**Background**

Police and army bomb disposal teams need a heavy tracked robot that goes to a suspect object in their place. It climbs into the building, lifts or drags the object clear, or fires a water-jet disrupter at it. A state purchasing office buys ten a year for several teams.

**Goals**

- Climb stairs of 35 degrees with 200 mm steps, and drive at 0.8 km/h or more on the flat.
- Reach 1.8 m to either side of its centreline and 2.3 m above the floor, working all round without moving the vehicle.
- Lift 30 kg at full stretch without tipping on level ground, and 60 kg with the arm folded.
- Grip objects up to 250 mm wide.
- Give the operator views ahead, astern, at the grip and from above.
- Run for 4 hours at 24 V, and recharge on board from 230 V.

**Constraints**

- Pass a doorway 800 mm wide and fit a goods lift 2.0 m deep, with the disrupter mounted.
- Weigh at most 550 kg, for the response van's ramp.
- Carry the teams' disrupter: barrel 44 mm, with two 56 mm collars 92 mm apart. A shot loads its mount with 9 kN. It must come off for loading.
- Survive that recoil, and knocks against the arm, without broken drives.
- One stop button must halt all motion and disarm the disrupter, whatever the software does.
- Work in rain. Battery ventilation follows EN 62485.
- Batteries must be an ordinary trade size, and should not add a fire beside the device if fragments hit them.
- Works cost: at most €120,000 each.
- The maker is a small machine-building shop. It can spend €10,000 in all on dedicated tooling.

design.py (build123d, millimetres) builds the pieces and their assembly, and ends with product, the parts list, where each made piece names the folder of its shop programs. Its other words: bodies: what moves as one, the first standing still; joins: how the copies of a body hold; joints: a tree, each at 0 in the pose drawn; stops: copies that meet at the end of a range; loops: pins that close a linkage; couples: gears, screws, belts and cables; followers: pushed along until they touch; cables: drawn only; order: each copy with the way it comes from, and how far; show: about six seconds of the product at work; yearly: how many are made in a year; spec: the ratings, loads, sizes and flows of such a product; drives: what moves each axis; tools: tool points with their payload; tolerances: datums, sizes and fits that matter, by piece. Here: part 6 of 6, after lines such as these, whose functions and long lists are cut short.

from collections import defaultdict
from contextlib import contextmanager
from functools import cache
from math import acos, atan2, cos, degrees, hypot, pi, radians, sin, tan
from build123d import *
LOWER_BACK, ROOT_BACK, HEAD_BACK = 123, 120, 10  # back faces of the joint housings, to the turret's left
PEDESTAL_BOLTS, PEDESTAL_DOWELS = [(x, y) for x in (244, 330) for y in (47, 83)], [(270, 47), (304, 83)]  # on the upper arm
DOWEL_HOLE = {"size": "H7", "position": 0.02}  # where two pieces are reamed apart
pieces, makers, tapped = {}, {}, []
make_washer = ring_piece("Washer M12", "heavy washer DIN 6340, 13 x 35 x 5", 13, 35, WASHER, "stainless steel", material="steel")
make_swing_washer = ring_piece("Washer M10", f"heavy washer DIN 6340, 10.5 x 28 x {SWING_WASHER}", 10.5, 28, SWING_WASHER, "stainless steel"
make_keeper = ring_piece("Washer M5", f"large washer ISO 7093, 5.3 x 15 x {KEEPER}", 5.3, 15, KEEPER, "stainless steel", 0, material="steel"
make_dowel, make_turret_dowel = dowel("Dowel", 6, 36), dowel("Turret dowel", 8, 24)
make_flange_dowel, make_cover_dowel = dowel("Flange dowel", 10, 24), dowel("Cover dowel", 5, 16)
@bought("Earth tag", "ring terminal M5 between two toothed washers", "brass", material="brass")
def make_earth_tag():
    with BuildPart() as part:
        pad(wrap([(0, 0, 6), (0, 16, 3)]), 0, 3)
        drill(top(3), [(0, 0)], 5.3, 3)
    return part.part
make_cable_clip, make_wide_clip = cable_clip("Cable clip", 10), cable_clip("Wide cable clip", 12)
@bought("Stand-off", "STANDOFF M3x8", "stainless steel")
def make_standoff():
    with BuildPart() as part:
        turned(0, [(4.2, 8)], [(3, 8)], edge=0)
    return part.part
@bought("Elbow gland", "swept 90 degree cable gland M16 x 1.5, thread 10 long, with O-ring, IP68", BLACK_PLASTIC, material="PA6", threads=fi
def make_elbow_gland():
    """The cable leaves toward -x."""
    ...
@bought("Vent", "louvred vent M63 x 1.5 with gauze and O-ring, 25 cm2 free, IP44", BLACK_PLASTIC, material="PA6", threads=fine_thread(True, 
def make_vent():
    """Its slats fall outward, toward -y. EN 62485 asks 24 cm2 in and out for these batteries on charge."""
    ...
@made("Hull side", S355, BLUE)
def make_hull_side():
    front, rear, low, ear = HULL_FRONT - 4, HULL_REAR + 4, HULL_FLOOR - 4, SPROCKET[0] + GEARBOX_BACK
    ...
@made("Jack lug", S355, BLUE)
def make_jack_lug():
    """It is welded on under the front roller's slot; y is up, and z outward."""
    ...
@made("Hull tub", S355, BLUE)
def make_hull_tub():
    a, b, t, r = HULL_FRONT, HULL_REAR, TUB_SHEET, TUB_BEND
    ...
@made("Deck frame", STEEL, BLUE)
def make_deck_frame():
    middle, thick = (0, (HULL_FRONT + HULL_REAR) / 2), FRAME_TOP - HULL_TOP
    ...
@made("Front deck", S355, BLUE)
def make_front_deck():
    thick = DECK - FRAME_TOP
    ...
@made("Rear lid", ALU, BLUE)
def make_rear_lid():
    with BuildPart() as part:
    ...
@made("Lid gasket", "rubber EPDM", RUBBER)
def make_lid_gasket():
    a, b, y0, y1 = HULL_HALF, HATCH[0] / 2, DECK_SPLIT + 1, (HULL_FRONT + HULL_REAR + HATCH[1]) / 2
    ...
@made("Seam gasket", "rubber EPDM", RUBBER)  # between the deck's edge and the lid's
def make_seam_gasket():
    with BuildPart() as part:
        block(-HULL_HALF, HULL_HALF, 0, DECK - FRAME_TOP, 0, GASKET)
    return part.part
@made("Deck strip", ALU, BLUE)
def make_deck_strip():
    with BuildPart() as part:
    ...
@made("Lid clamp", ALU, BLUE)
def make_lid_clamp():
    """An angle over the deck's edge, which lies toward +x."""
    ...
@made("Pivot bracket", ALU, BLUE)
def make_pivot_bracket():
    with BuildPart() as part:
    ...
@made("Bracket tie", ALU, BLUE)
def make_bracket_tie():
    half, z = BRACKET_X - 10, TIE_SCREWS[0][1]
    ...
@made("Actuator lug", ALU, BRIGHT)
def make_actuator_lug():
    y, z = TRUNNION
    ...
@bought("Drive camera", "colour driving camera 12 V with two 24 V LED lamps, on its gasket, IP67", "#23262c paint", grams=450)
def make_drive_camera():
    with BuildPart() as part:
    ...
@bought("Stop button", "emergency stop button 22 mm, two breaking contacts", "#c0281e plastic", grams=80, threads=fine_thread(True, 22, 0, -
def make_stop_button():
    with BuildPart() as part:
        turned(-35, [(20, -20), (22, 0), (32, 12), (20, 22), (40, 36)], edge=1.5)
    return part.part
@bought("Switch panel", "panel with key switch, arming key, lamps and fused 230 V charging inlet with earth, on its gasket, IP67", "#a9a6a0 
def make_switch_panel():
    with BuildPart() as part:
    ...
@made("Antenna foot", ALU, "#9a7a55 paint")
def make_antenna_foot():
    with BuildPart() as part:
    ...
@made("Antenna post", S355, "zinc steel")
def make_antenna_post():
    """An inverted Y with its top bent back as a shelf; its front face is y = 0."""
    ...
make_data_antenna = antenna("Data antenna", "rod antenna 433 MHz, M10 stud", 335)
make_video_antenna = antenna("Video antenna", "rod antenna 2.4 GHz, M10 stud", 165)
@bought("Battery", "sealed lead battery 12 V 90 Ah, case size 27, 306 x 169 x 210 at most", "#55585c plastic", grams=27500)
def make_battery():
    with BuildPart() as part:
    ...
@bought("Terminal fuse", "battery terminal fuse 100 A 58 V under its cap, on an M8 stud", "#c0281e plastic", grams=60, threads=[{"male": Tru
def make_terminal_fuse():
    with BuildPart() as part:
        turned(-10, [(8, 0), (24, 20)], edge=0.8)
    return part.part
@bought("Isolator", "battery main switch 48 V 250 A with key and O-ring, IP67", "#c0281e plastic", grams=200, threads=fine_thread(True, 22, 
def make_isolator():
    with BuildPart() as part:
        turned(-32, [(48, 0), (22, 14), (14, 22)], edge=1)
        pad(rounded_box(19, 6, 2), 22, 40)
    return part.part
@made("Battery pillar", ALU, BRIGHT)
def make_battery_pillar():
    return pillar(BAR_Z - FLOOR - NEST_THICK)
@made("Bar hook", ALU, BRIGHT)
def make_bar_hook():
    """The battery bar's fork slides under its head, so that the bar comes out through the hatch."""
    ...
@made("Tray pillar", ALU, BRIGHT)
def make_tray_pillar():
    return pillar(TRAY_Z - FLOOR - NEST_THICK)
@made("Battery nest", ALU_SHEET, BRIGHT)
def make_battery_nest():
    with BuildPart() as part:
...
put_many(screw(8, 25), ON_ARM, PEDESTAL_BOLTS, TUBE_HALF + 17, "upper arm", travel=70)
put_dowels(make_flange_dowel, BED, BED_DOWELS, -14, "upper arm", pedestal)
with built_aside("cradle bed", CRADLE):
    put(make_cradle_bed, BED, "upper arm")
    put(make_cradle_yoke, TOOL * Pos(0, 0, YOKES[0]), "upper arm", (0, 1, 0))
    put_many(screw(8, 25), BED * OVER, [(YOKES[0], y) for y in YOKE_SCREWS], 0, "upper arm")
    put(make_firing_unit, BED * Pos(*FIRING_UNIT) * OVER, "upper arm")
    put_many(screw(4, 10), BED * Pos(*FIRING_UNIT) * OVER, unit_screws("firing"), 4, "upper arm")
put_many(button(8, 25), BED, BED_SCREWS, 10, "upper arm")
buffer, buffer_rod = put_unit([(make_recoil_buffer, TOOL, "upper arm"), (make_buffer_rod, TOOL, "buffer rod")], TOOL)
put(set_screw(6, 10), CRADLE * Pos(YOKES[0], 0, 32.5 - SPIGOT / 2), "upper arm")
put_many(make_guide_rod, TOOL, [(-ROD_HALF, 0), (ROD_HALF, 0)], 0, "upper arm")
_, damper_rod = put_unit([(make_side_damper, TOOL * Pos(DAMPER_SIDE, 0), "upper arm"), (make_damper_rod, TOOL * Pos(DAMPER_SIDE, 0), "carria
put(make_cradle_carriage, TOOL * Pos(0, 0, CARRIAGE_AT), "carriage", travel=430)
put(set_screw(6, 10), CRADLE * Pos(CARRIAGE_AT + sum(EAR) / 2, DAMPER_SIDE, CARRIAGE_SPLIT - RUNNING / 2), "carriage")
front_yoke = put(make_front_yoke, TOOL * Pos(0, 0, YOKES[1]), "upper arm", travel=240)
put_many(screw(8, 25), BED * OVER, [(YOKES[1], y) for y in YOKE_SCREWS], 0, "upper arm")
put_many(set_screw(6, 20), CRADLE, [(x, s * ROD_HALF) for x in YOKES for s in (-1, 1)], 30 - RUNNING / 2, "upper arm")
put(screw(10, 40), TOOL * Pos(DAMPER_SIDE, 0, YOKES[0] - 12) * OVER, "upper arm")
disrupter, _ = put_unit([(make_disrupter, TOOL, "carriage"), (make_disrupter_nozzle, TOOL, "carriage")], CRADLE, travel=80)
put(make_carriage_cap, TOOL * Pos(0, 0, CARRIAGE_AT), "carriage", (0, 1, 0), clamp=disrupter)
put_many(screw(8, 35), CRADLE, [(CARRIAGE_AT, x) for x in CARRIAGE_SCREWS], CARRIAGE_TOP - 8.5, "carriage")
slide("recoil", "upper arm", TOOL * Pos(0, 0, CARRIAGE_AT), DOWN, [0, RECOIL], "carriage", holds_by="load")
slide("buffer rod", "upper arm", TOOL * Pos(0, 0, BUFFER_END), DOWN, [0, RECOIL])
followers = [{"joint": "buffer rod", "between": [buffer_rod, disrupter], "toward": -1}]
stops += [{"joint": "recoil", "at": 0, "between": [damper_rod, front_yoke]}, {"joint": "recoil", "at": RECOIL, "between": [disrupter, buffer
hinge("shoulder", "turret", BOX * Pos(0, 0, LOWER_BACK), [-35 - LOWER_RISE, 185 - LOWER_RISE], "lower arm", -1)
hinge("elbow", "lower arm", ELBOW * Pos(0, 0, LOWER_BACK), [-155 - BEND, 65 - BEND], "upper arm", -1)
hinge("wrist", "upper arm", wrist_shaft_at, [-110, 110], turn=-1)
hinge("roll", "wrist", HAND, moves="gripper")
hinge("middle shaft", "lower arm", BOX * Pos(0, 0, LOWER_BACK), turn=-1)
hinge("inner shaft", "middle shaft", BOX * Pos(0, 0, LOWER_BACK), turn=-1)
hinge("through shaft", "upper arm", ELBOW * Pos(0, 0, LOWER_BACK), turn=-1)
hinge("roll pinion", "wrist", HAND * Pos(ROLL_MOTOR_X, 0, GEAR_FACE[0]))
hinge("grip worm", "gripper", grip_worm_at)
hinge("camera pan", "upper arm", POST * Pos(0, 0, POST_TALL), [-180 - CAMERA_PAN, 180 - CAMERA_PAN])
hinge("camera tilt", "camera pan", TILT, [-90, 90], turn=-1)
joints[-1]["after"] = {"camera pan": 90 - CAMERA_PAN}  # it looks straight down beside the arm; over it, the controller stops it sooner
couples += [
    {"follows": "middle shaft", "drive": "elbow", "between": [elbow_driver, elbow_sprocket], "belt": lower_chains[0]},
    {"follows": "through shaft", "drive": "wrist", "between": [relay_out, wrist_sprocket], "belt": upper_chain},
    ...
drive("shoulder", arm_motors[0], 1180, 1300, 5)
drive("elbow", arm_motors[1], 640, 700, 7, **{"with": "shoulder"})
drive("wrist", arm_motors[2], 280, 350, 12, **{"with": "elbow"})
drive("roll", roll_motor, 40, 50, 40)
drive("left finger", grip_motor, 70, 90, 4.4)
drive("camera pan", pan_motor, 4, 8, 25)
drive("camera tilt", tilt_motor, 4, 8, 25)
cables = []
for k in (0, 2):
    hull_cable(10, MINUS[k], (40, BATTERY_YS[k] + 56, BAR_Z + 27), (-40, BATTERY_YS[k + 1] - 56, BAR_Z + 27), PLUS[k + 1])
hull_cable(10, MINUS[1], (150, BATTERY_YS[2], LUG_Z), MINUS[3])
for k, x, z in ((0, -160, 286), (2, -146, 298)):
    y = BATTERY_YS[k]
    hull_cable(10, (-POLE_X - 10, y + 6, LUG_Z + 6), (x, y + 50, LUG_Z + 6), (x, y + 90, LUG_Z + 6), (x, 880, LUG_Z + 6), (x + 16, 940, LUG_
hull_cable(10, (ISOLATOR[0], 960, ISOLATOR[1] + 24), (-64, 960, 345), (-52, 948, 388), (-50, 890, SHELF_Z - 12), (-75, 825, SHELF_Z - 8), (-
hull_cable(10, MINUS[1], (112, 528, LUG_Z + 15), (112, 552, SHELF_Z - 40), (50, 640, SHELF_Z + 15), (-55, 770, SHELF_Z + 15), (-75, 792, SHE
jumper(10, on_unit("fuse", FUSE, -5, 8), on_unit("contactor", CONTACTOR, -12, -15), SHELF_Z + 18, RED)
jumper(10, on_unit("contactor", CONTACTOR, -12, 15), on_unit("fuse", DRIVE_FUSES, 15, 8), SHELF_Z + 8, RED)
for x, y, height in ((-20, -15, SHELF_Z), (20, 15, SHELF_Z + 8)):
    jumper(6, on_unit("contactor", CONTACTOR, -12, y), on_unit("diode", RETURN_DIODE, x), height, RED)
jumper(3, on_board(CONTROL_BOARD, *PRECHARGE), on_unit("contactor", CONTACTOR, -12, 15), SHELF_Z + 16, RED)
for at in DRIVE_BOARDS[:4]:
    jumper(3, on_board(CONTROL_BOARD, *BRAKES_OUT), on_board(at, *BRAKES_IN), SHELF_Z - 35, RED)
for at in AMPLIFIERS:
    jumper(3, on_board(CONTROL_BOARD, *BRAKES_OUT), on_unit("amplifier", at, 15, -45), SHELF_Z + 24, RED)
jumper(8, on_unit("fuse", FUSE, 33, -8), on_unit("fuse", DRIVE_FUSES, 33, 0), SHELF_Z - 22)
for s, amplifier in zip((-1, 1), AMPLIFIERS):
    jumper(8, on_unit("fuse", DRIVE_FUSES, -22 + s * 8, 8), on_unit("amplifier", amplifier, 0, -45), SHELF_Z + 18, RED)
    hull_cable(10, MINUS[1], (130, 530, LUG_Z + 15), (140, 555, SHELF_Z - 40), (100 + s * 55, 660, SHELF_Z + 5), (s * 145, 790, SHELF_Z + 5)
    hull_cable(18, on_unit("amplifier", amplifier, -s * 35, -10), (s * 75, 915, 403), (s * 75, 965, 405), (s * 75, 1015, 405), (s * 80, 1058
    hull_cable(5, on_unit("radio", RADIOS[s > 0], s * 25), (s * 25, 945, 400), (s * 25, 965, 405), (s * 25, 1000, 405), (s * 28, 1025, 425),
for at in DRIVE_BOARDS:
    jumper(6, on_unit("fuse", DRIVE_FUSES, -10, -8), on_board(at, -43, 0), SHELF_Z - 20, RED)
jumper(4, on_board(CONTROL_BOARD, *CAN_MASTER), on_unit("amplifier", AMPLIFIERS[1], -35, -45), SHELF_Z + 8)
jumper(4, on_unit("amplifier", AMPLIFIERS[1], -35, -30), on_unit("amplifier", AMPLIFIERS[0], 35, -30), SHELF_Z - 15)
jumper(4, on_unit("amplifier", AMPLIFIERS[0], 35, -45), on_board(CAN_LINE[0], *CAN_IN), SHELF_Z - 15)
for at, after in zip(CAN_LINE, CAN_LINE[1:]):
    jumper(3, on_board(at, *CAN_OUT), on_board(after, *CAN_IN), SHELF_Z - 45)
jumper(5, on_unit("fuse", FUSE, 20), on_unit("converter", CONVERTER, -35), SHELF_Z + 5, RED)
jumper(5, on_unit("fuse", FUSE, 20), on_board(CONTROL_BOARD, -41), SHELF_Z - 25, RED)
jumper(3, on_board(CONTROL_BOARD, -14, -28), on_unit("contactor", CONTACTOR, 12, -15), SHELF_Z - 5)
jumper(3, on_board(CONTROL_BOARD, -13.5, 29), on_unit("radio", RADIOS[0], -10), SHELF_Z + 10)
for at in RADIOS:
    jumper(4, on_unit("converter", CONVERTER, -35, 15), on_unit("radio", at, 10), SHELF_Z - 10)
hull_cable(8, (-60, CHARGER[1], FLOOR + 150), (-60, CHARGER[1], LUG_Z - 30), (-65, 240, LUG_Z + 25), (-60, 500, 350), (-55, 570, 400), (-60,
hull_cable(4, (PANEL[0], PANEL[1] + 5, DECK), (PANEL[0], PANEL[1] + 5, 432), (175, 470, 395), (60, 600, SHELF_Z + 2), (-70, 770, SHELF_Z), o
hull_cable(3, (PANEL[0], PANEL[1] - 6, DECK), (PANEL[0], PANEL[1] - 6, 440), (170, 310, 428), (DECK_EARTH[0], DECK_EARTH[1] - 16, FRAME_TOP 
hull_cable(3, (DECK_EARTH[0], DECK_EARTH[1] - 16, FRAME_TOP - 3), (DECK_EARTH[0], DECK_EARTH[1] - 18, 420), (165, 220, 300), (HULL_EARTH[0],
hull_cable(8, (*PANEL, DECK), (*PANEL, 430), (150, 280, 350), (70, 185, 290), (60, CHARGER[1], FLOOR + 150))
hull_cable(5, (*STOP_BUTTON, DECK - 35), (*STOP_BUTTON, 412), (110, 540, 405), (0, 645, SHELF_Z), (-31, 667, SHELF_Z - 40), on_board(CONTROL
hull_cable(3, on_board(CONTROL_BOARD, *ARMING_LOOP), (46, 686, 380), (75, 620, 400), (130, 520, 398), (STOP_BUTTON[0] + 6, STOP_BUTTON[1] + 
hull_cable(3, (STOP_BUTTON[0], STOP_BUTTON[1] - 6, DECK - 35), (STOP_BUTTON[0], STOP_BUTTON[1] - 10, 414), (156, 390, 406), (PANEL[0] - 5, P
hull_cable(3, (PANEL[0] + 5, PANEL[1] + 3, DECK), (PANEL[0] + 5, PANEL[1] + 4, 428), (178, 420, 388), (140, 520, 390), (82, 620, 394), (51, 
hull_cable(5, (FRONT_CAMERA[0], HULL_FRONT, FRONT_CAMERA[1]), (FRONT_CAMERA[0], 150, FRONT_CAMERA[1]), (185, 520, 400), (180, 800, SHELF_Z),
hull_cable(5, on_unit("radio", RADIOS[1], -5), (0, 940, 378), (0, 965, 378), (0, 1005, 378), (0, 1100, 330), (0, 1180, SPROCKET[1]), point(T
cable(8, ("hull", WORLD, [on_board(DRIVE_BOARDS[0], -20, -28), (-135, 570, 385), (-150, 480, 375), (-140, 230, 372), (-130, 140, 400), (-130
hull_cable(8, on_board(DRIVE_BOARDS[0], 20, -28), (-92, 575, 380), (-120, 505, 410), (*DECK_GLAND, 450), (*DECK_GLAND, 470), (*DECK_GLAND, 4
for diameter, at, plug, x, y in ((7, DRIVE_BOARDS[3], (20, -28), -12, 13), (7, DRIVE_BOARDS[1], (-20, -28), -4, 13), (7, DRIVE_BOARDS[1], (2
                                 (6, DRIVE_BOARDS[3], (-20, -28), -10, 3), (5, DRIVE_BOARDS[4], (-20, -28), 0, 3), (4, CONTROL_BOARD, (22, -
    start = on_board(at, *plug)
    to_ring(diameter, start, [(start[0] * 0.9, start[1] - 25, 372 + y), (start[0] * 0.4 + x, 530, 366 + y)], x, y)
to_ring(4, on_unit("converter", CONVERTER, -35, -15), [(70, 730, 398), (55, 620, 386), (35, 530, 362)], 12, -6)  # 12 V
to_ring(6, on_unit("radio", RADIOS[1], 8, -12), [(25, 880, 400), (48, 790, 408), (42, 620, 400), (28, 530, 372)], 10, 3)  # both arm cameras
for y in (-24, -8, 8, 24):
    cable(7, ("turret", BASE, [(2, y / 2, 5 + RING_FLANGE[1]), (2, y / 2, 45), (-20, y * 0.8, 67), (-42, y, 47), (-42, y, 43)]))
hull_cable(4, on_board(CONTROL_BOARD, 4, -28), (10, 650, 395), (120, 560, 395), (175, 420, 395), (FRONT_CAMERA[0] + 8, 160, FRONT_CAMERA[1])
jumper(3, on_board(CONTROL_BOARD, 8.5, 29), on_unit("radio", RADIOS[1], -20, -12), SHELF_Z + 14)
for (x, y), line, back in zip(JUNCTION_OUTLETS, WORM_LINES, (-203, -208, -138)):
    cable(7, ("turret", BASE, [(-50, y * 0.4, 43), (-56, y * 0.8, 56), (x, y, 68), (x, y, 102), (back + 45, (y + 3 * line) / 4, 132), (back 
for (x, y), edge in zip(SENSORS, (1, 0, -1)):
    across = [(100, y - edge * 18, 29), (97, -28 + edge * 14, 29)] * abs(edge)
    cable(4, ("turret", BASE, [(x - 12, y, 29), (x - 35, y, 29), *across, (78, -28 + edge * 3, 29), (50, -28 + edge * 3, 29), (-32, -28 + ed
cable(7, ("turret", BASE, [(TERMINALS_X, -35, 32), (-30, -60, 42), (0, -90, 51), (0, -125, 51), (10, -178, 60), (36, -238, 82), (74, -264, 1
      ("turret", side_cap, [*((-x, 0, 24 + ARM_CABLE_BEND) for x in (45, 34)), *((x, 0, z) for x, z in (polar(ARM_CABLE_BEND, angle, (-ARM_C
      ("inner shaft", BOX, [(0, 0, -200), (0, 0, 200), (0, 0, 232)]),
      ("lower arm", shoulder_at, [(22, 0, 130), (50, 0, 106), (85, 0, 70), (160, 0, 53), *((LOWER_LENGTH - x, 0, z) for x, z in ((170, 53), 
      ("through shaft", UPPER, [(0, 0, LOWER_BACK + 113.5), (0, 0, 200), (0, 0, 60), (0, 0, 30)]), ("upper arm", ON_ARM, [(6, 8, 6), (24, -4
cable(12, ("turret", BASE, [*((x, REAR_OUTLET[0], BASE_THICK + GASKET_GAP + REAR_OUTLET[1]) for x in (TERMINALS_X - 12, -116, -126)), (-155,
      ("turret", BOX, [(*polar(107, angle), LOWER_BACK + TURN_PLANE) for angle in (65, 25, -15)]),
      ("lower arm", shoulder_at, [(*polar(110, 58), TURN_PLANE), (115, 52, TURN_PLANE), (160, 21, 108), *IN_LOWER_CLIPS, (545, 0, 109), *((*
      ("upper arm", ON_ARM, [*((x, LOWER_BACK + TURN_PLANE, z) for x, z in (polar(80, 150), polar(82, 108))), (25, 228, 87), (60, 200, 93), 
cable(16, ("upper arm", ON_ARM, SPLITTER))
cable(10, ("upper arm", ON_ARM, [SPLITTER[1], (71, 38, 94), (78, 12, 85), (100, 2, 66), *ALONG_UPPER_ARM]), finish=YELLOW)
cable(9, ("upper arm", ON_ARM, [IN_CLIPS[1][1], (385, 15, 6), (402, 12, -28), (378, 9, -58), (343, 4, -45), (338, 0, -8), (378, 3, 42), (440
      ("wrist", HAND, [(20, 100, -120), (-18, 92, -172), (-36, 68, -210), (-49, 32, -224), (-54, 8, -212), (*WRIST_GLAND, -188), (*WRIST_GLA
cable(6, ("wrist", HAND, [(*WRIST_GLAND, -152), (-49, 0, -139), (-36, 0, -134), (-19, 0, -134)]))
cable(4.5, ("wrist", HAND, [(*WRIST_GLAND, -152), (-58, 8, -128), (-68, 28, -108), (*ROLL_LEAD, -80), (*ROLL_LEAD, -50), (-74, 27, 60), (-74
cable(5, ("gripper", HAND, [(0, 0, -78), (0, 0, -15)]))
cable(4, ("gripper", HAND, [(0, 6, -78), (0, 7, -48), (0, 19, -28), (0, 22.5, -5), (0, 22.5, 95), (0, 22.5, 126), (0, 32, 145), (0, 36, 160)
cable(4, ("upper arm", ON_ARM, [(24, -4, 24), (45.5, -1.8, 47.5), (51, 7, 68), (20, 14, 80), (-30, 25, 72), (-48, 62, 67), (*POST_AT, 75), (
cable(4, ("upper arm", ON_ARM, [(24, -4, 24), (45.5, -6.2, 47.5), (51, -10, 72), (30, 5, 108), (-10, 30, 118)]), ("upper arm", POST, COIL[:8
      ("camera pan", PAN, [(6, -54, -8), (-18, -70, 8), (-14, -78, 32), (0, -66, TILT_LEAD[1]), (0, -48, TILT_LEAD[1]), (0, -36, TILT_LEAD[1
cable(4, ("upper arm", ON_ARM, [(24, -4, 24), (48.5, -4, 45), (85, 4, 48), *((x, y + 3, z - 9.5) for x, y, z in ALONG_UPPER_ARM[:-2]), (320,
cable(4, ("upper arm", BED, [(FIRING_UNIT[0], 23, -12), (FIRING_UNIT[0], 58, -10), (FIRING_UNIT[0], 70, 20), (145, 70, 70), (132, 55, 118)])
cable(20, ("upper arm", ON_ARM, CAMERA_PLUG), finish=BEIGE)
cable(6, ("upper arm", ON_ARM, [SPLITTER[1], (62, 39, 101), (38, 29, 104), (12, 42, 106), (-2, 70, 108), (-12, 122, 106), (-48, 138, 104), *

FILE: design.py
def copies(name):
    return [at * makers[name]() for at in places[name]]


if __name__ == "__main__":
    assembly = Compound(children=[
        *copies("Hull tub"),  # Hull tub
        *copies("Hull side"),  # Hull side
        *copies("Deck frame"),  # Deck frame
        *copies("Jack lug"),  # Jack lug
        *copies("Gland M16x10"),  # Gland M16x10
        *copies("Lock nut M16"),  # Lock nut M16
        *copies("Gland M25x10"),  # Gland M25x10
        *copies("Lock nut M25"),  # Lock nut M25
        *copies("Vent"),  # Vent
        *copies("Lock nut M63"),  # Lock nut M63
        *copies("Earth tag"),  # Earth tag
        *copies("Screw M5x8"),  # Screw M5x8
        *copies("Drive camera"),  # Drive camera
        *copies("Screw M5x12"),  # Screw M5x12
        *copies("Bracket tie"),  # Bracket tie
        *copies("Pivot bracket"),  # Pivot bracket
        *copies("Screw M8x35"),  # Screw M8x35
        *copies("Pivot axle"),  # Pivot axle
        *copies("Set screw M8x16"),  # Set screw M8x16
        *copies("Screw M10x20"),  # Screw M10x20
        *copies("Front plate"),  # Front plate
        *copies("Bush 40x19"),  # Bush 40x19
        *copies("Stub axle"),  # Stub axle
        *copies("Tension cam"),  # Tension cam
        *copies("Screw M12x30"),  # Screw M12x30
        *copies("Actuator case"),  # Actuator case
        *copies("Actuator rod"),  # Actuator rod
        *copies("Actuator nose"),  # Actuator nose
        *copies("Actuator lug"),  # Actuator lug
        *copies("Bush 16x17"),  # Bush 16x17
        *copies("Cross member"),  # Cross member
        *copies("Towing eye"),  # Towing eye
        *copies("Nut M12"),  # Nut M12
        *copies("Screw M10x40"),  # Screw M10x40
        *copies("Rod pin"),  # Rod pin
        *copies("E-clip 12"),  # E-clip 12
        *copies("Left gearbox"),  # Left gearbox
        *copies("Left motor"),  # Left motor
        *copies("Left gearbox shaft"),  # Left gearbox shaft
        *copies("Button screw M8x20"),  # Button screw M8x20
        *copies("Key 8x50"),  # Key 8x50
        *copies("Track sprocket"),  # Track sprocket
        *copies("Hub cap"),  # Hub cap
        *copies("Button screw M10x25"),  # Button screw M10x25
        *copies("Hex screw M10x90"),  # Hex screw M10x90
        *copies("Nut M10"),  # Nut M10
        *copies("Swing pin"),  # Swing pin
        *copies("Swing arm"),  # Swing arm
        *copies("Sleeve 25x25"),  # Sleeve 25x25
        *copies("Swing axle"),  # Swing axle
        *copies("Lower strut pin"),  # Lower strut pin
        *copies("Screw M10x70"),  # Screw M10x70
        *copies("Washer M10"),  # Washer M10
        *copies("Washer M12"),  # Washer M12
        *copies("Upper strut pin"),  # Upper strut pin
        *copies("Screw M12x20"),  # Screw M12x20
        *copies("Strut"),  # Strut
        *copies("Strut rod"),  # Strut rod
        *copies("Road wheel"),  # Road wheel
        *copies("Bearing DAC25520037 inner"),  # Bearing DAC25520037 inner
        *copies("Bearing DAC25520037 outer"),  # Bearing DAC25520037 outer
        *copies("Tyre"),  # Tyre
        *copies("Top roller"),  # Top roller
        *copies("Slide nut"),  # Slide nut
        *copies("Tension axle"),  # Tension axle
        *copies("Screw M12x120"),  # Screw M12x120
        *copies("Front pulley"),  # Front pulley
        *copies("Bearing 6007-2RS inner"),  # Bearing 6007-2RS inner
        *copies("Bearing 6007-2RS outer"),  # Bearing 6007-2RS outer
        *copies("Nose wheel"),  # Nose wheel
        *copies("Front belt"),  # Front belt
        *copies("Nose disc"),  # Nose disc
        *copies("Button screw M6x16"),  # Button screw M6x16
        *copies("Belt flange"),  # Belt flange
        *copies("Front wheel"),  # Front wheel
        *copies("Screw M8x40"),  # Screw M8x40
        *copies("Left belt"),  # Left belt
        *copies("Wheel disc"),  # Wheel disc
        *copies("Roller disc"),  # Roller disc
        *copies("Right gearbox"),  # Right gearbox
        *copies("Right motor"),  # Right motor
        *copies("Right gearbox shaft"),  # Right gearbox shaft
        *copies("Right belt"),  # Right belt
        *copies("Cross bar"),  # Cross bar
        *copies("Screw M5x16"),  # Screw M5x16
        *copies("Bumper"),  # Bumper
        *copies("Screw M8x25"),  # Screw M8x25
        *copies("Battery nest"),  # Battery nest
        *copies("Isolator"),  # Isolator
        *copies("Lock nut M22"),  # Lock nut M22
        *copies("Bar hook"),  # Bar hook
        *copies("Battery pillar"),  # Battery pillar
        *copies("Tray pillar"),  # Tray pillar
        *copies("Button screw M8x25"),  # Button screw M8x25
        *copies("Charger"),  # Charger
        *copies("Screw M4x8"),  # Screw M4x8
        *copies("Battery"),  # Battery
        *copies("Terminal fuse"),  # Terminal fuse
        *copies("Battery bar"),  # Battery bar
        *copies("Battery pad"),  # Battery pad
        *copies("Screw M8x20"),  # Screw M8x20
        *copies("Tray"),  # Tray
        *copies("Stand-off"),  # Stand-off
        *copies("Drive board"),  # Drive board
        *copies("Control board"),  # Control board
        *copies("Screw M3x6"),  # Screw M3x6
        *copies("Track amplifier"),  # Track amplifier
        *copies("Contactor"),  # Contactor
        *copies("Fuse block"),  # Fuse block
        *copies("Drive fuses"),  # Drive fuses
        *copies("Converter"),  # Converter
        *copies("Data radio"),  # Data radio
        *copies("Video radio"),  # Video radio
        *copies("Return diode"),  # Return diode
        *copies("Screw M8x16"),  # Screw M8x16
        *copies("Front deck"),  # Front deck
        *copies("Seam gasket"),  # Seam gasket
        *copies("Turret drum"),  # Turret drum
        *copies("Turret dowel"),  # Turret dowel
        *copies("Drum cover"),  # Drum cover
        *copies("Button screw M4x12"),  # Button screw M4x12
        *copies("Screw M10x30"),  # Screw M10x30
        *copies("Bearing 32018 inner"),  # Bearing 32018 inner
        *copies("Bearing 32018 outer"),  # Bearing 32018 outer
        *copies("Turret seal"),  # Turret seal
        *copies("Turret spindle"),  # Turret spindle
        *copies("Preload shim"),  # Preload shim
        *copies("Turret hub"),  # Turret hub
        *copies("Clutch lining"),  # Clutch lining
        *copies("Turret gear"),  # Turret gear
        *copies("Clutch plate"),  # Clutch plate
        *copies("Disc springs"),  # Disc springs
        *copies("Hex screw M6x35 10.9"),  # Hex screw M6x35 10.9
        *copies("Screw M8x50"),  # Screw M8x50
        *copies("Turret slip ring"),  # Turret slip ring
        *copies("Turret ring core"),  # Turret ring core
        *copies("Screw M4x12"),  # Screw M4x12
        *copies("Stay post"),  # Stay post
        *copies("Ring stay"),  # Ring stay
        *copies("Stop button"),  # Stop button
        *copies("Gland M16x15"),  # Gland M16x15
        *copies("Switch panel"),  # Switch panel
        *copies("Screw M4x16"),  # Screw M4x16
        *copies("Lid gasket"),  # Lid gasket
        *copies("Rear lid"),  # Rear lid
        *copies("Lid clamp"),  # Lid clamp
        *copies("Button screw M6x12"),  # Button screw M6x12
        *copies("Button screw M6x25"),  # Button screw M6x25
        *copies("Deck strip"),  # Deck strip
        *copies("Screw M6x16"),  # Screw M6x16
        *copies("Turret motor"),  # Turret motor
        *copies("Turret motor shaft"),  # Turret motor shaft
        *copies("Pilot O-ring"),  # Pilot O-ring
        *copies("Key 8x45"),  # Key 8x45
        *copies("Turret pinion"),  # Turret pinion
        *copies("Washer M6"),  # Washer M6
        *copies("Screw M6x90"),  # Screw M6x90
        *copies("Antenna foot"),  # Antenna foot
        *copies("Antenna post"),  # Antenna post
        *copies("Data antenna"),  # Data antenna
        *copies("Screw M6x30"),  # Screw M6x30
        *copies("Video antenna"),  # Video antenna
        *copies("Left cheek"),  # Left cheek
        *copies("Bearing 6016-2RS inner"),  # Bearing 6016-2RS inner
        *copies("Bearing 6016-2RS outer"),  # Bearing 6016-2RS outer
        *copies("Shoulder shaft"),  # Shoulder shaft
        *copies("Bush 55x30"),  # Bush 55x30
        *copies("Key 14x63"),  # Key 14x63
        *copies("Shoulder hub"),  # Shoulder hub
        *copies("Angle ring"),  # Angle ring
        *copies("Worm wheel"),  # Worm wheel
        *copies("First bulkhead"),  # First bulkhead
        *copies("Bearing 6014 inner"),  # Bearing 6014 inner
        *copies("Bearing 6014 outer"),  # Bearing 6014 outer
        *copies("Circlip 70"),  # Circlip 70
        *copies("Middle shaft"),  # Middle shaft
        *copies("Bush 30x26"),  # Bush 30x26
        *copies("Key 10x63"),  # Key 10x63
        *copies("Elbow hub"),  # Elbow hub
        *copies("Second bulkhead"),  # Second bulkhead
        *copies("Bearing 6009 inner"),  # Bearing 6009 inner
        *copies("Bearing 6009 outer"),  # Bearing 6009 outer
        *copies("Circlip 45"),  # Circlip 45
        *copies("Inner shaft"),  # Inner shaft
        *copies("Key 8x63"),  # Key 8x63
        *copies("Wrist hub"),  # Wrist hub
        *copies("Right cheek"),  # Right cheek
        *copies("Bearing 6005-2RS inner"),  # Bearing 6005-2RS inner
        *copies("Bearing 6005-2RS outer"),  # Bearing 6005-2RS outer
        *copies("Circlip 25"),  # Circlip 25
        *copies("Worm"),  # Worm
        *copies("Motor plate"),  # Motor plate
        *copies("Bearing NU205 inner"),  # Bearing NU205 inner
        *copies("Bearing NU205 outer"),  # Bearing NU205 outer
        *copies("Washer M5"),  # Washer M5
        *copies("Button screw M5x10"),  # Button screw M5x10
        *copies("Face plate"),  # Face plate
        *copies("Bearing 7205 inner"),  # Bearing 7205 inner
        *copies("Bearing 7205 outer"),  # Bearing 7205 outer
        *copies("Hex screw M12x25"),  # Hex screw M12x25
        *copies("Worm shim"),  # Worm shim
        *copies("Worm cap"),  # Worm cap
        *copies("Button screw M5x16"),  # Button screw M5x16
        *copies("Base plate"),  # Base plate
        *copies("Angle sensor"),  # Angle sensor
        *copies("Screw M8x30"),  # Screw M8x30
        *copies("Chin plate"),  # Chin plate
        *copies("Box lid"),  # Box lid
        *copies("Button screw M5x14"),  # Button screw M5x14
        *copies("Side cap"),  # Side cap
        *copies("Elbow gland"),  # Elbow gland
        *copies("Terminal block"),  # Terminal block
        *copies("Junction gasket"),  # Junction gasket
        *copies("Junction box"),  # Junction box
        *copies("Lead gasket"),  # Lead gasket
        *copies("Gland M20x10"),  # Gland M20x10
        *copies("Lock nut M20"),  # Lock nut M20
        *copies("Shoulder gearhead"),  # Shoulder gearhead
        *copies("Shoulder motor"),  # Shoulder motor
        *copies("Shoulder brake"),  # Shoulder brake
        *copies("Shoulder ring gear"),  # Shoulder ring gear
        *copies("Shoulder motor shaft"),  # Shoulder motor shaft
        *copies("Elbow gearhead"),  # Elbow gearhead
        *copies("Elbow motor"),  # Elbow motor
        *copies("Elbow brake"),  # Elbow brake
        *copies("Elbow ring gear"),  # Elbow ring gear
        *copies("Elbow motor shaft"),  # Elbow motor shaft
        *copies("Wrist gearhead"),  # Wrist gearhead
        *copies("Wrist motor"),  # Wrist motor
        *copies("Wrist brake"),  # Wrist brake
        *copies("Wrist ring gear"),  # Wrist ring gear
        *copies("Wrist motor shaft"),  # Wrist motor shaft
        *copies("Shoulder housing"),  # Shoulder housing
        *copies("Flange dowel"),  # Flange dowel
        *copies("Tube stop"),  # Tube stop
        *copies("Button screw M4x20"),  # Button screw M4x20
        *copies("Key 16x32"),  # Key 16x32
        *copies("Large sprocket"),  # Large sprocket
        *copies("Circlip 55"),  # Circlip 55
        *copies("Key 8x28"),  # Key 8x28
        *copies("Small sprocket"),  # Small sprocket
        *copies("Circlip 30"),  # Circlip 30
        *copies("Lower tube"),  # Lower tube
        *copies("Chain slipper"),  # Chain slipper
        *copies("Button screw M6x20"),  # Button screw M6x20
        *copies("Button screw M8x18"),  # Button screw M8x18
        *copies("Joint head"),  # Joint head
        *copies("Bearing 3011-2RS inner"),  # Bearing 3011-2RS inner
        *copies("Bearing 3011-2RS outer"),  # Bearing 3011-2RS outer
        *copies("Bearing retainer"),  # Bearing retainer
        *copies("Button screw M5x12"),  # Button screw M5x12
        *copies("Arm root"),  # Arm root
        *copies("Joint shaft"),  # Joint shaft
        *copies("Through shaft"),  # Through shaft
        *copies("Lower chain"),  # Lower chain
        *copies("Wrist chain"),  # Wrist chain
        *copies("Chain hatch"),  # Chain hatch
        *copies("Upper tube"),  # Upper tube
        *copies("Wrist body"),  # Wrist body
        *copies("Upper chain"),  # Upper chain
        *copies("Bearing 61912-2RS inner"),  # Bearing 61912-2RS inner
        *copies("Bearing 61912-2RS outer"),  # Bearing 61912-2RS outer
        *copies("Gripper block"),  # Gripper block
        *copies("Grip motor"),  # Grip motor
        *copies("Grip motor shaft"),  # Grip motor shaft
        *copies("Screw M4x25"),  # Screw M4x25
        *copies("Roll tube"),  # Roll tube
        *copies("Screw M6x20"),  # Screw M6x20
        *copies("Grip worm"),  # Grip worm
        *copies("Nose block"),  # Nose block
        *copies("Bush 10x12"),  # Bush 10x12
        *copies("Jaw"),  # Jaw
        *copies("Sleeve 10x15"),  # Sleeve 10x15
        *copies("Jaw pad"),  # Jaw pad
        *copies("Jaw facing"),  # Jaw facing
        *copies("Jaw link"),  # Jaw link
        *copies("Grip wheel"),  # Grip wheel
        *copies("Sleeve 10x8"),  # Sleeve 10x8
        *copies("Dowel"),  # Dowel
        *copies("Jaw pin"),  # Jaw pin
        *copies("E-clip 8"),  # E-clip 8
        *copies("Link spacer"),  # Link spacer
        *copies("Gripper plate"),  # Gripper plate
        *copies("Root pin"),  # Root pin
        *copies("Gripper camera"),  # Gripper camera
        *copies("Gear plate"),  # Gear plate
        *copies("Grommet 9x8"),  # Grommet 9x8
        *copies("Roll motor"),  # Roll motor
        *copies("Roll motor shaft"),  # Roll motor shaft
        *copies("Screw M4x10"),  # Screw M4x10
        *copies("Key 4x22"),  # Key 4x22
        *copies("Roll pinion"),  # Roll pinion
        *copies("Set screw M5x8"),  # Set screw M5x8
        *copies("Tolerance ring"),  # Tolerance ring
        *copies("Roll gear"),  # Roll gear
        *copies("Circlip 50"),  # Circlip 50
        *copies("Slip ring"),  # Slip ring
        *copies("Slip ring rotor"),  # Slip ring rotor
        *copies("Wrist cover"),  # Wrist cover
        *copies("Insert M4"),  # Insert M4
        *copies("Button screw M4x10"),  # Button screw M4x10
        *copies("Shoulder cover"),  # Shoulder cover
        *copies("Shoulder cap"),  # Shoulder cap
        *copies("Elbow cover"),  # Elbow cover
        *copies("Cover dowel"),  # Cover dowel
        *copies("Bearing NA4906-2RS inner"),  # Bearing NA4906-2RS inner
        *copies("Bearing NA4906-2RS outer"),  # Bearing NA4906-2RS outer
        *copies("Elbow cap"),  # Elbow cap
        *copies("Joint cover"),  # Joint cover
        *copies("Outlet cap"),  # Outlet cap
        *copies("Outlet sleeve"),  # Outlet sleeve
        *copies("Wrist cap"),  # Wrist cap
        *copies("Cable clip"),  # Cable clip
        *copies("Button screw M4x8"),  # Button screw M4x8
        *copies("Wide cable clip"),  # Wide cable clip
        *copies("Post foot"),  # Post foot
        *copies("Camera post"),  # Camera post
        *copies("Head motor"),  # Head motor
        *copies("Head motor shaft"),  # Head motor shaft
        *copies("Head housing"),  # Head housing
        *copies("Bearing 61809-2RS inner"),  # Bearing 61809-2RS inner
        *copies("Bearing 61809-2RS outer"),  # Bearing 61809-2RS outer
        *copies("Tilt hub"),  # Tilt hub
        *copies("Head lid"),  # Head lid
        *copies("Grommet 9x3"),  # Grommet 9x3
        *copies("Camera bracket"),  # Camera bracket
        *copies("Screw M5x25"),  # Screw M5x25
        *copies("Set screw M6x10"),  # Set screw M6x10
        *copies("Main camera"),  # Main camera
        *copies("Camera lamps"),  # Camera lamps
        *copies("Set screw M6x20"),  # Set screw M6x20
        *copies("Cradle pedestal"),  # Cradle pedestal
        *copies("Cradle bed"),  # Cradle bed
        *copies("Cradle yoke"),  # Cradle yoke
        *copies("Firing unit"),  # Firing unit
        *copies("Recoil buffer"),  # Recoil buffer
        *copies("Buffer rod"),  # Buffer rod
        *copies("Guide rod"),  # Guide rod
        *copies("Side damper"),  # Side damper
        *copies("Damper rod"),  # Damper rod
        *copies("Cradle carriage"),  # Cradle carriage
        *copies("Front yoke"),  # Front yoke
        *copies("Disrupter"),  # Disrupter
        *copies("Disrupter nozzle"),  # Disrupter nozzle
        *copies("Carriage cap"),  # Carriage cap
    ])

product = {
    "name": "Tracked bomb disposal robot",
    "yearly": 10,
    "pieces": pieces,
    "bodies": bodies,
    "joins": joins,
    "joints": joints,
    "stops": stops,
    "loops": loops,
    "couples": couples,
    "followers": followers,
    "drives": drives,
    "cables": cables,
    "order": order,
    "tolerances": {
        # the dowel holes of each pair are reamed in one, and the pair is marked and stays together
        "together": [
            ["Turret drum", "Front deck"],
            ["Turret spindle", "Turret hub"],
            *(["Clutch plate", f"{axis} hub"] for axis in ("Turret", "Shoulder", "Elbow", "Wrist")),
            ["Shoulder shaft", "Shoulder housing"],
            ["Joint shaft", "Arm root"],
            ["Joint shaft", "Wrist body"],
            ["Joint head", "Elbow cover"],
            ["Cradle pedestal", "Cradle bed"],
        ],
        # no reamer passes both the pedestal and the upper arm, so their dowel holes are held in position
        "Cradle pedestal": {"features": [{"at": [x, line, 5], **DOWEL_HOLE} for x, line in PEDESTAL_DOWELS]},
        "Upper tube": {"features": [{"at": [x, 5 - TUBE_HALF, line - HEAD_BACK], **DOWEL_HOLE} for x, line in PEDESTAL_DOWELS]},
    },
    "tools": [{"on": "Gripper block-1", "at": point(HAND, 0, 0, 540), "payload_kg": 30}],
    "spec": {"grams": 550000, "volts": 24, "run_hours": 4},
    "show": [
        {"move": {"left track": 180, "right track": 180, "front tracks": -20}, "seconds": 1.2},
        {"move": {"turret": 154, "camera pan": 10}, "seconds": 1.6},
        {"move": {"shoulder": -62, "elbow": 22, "wrist": -25, "left finger": 40, "camera tilt": 15}, "seconds": 1.6},
        {"move": {"left finger": -8}, "seconds": 0.6},
        {"move": {"shoulder": -15, "elbow": 15, "wrist": 0, "roll": 180}, "seconds": 1.4},
    ],
}
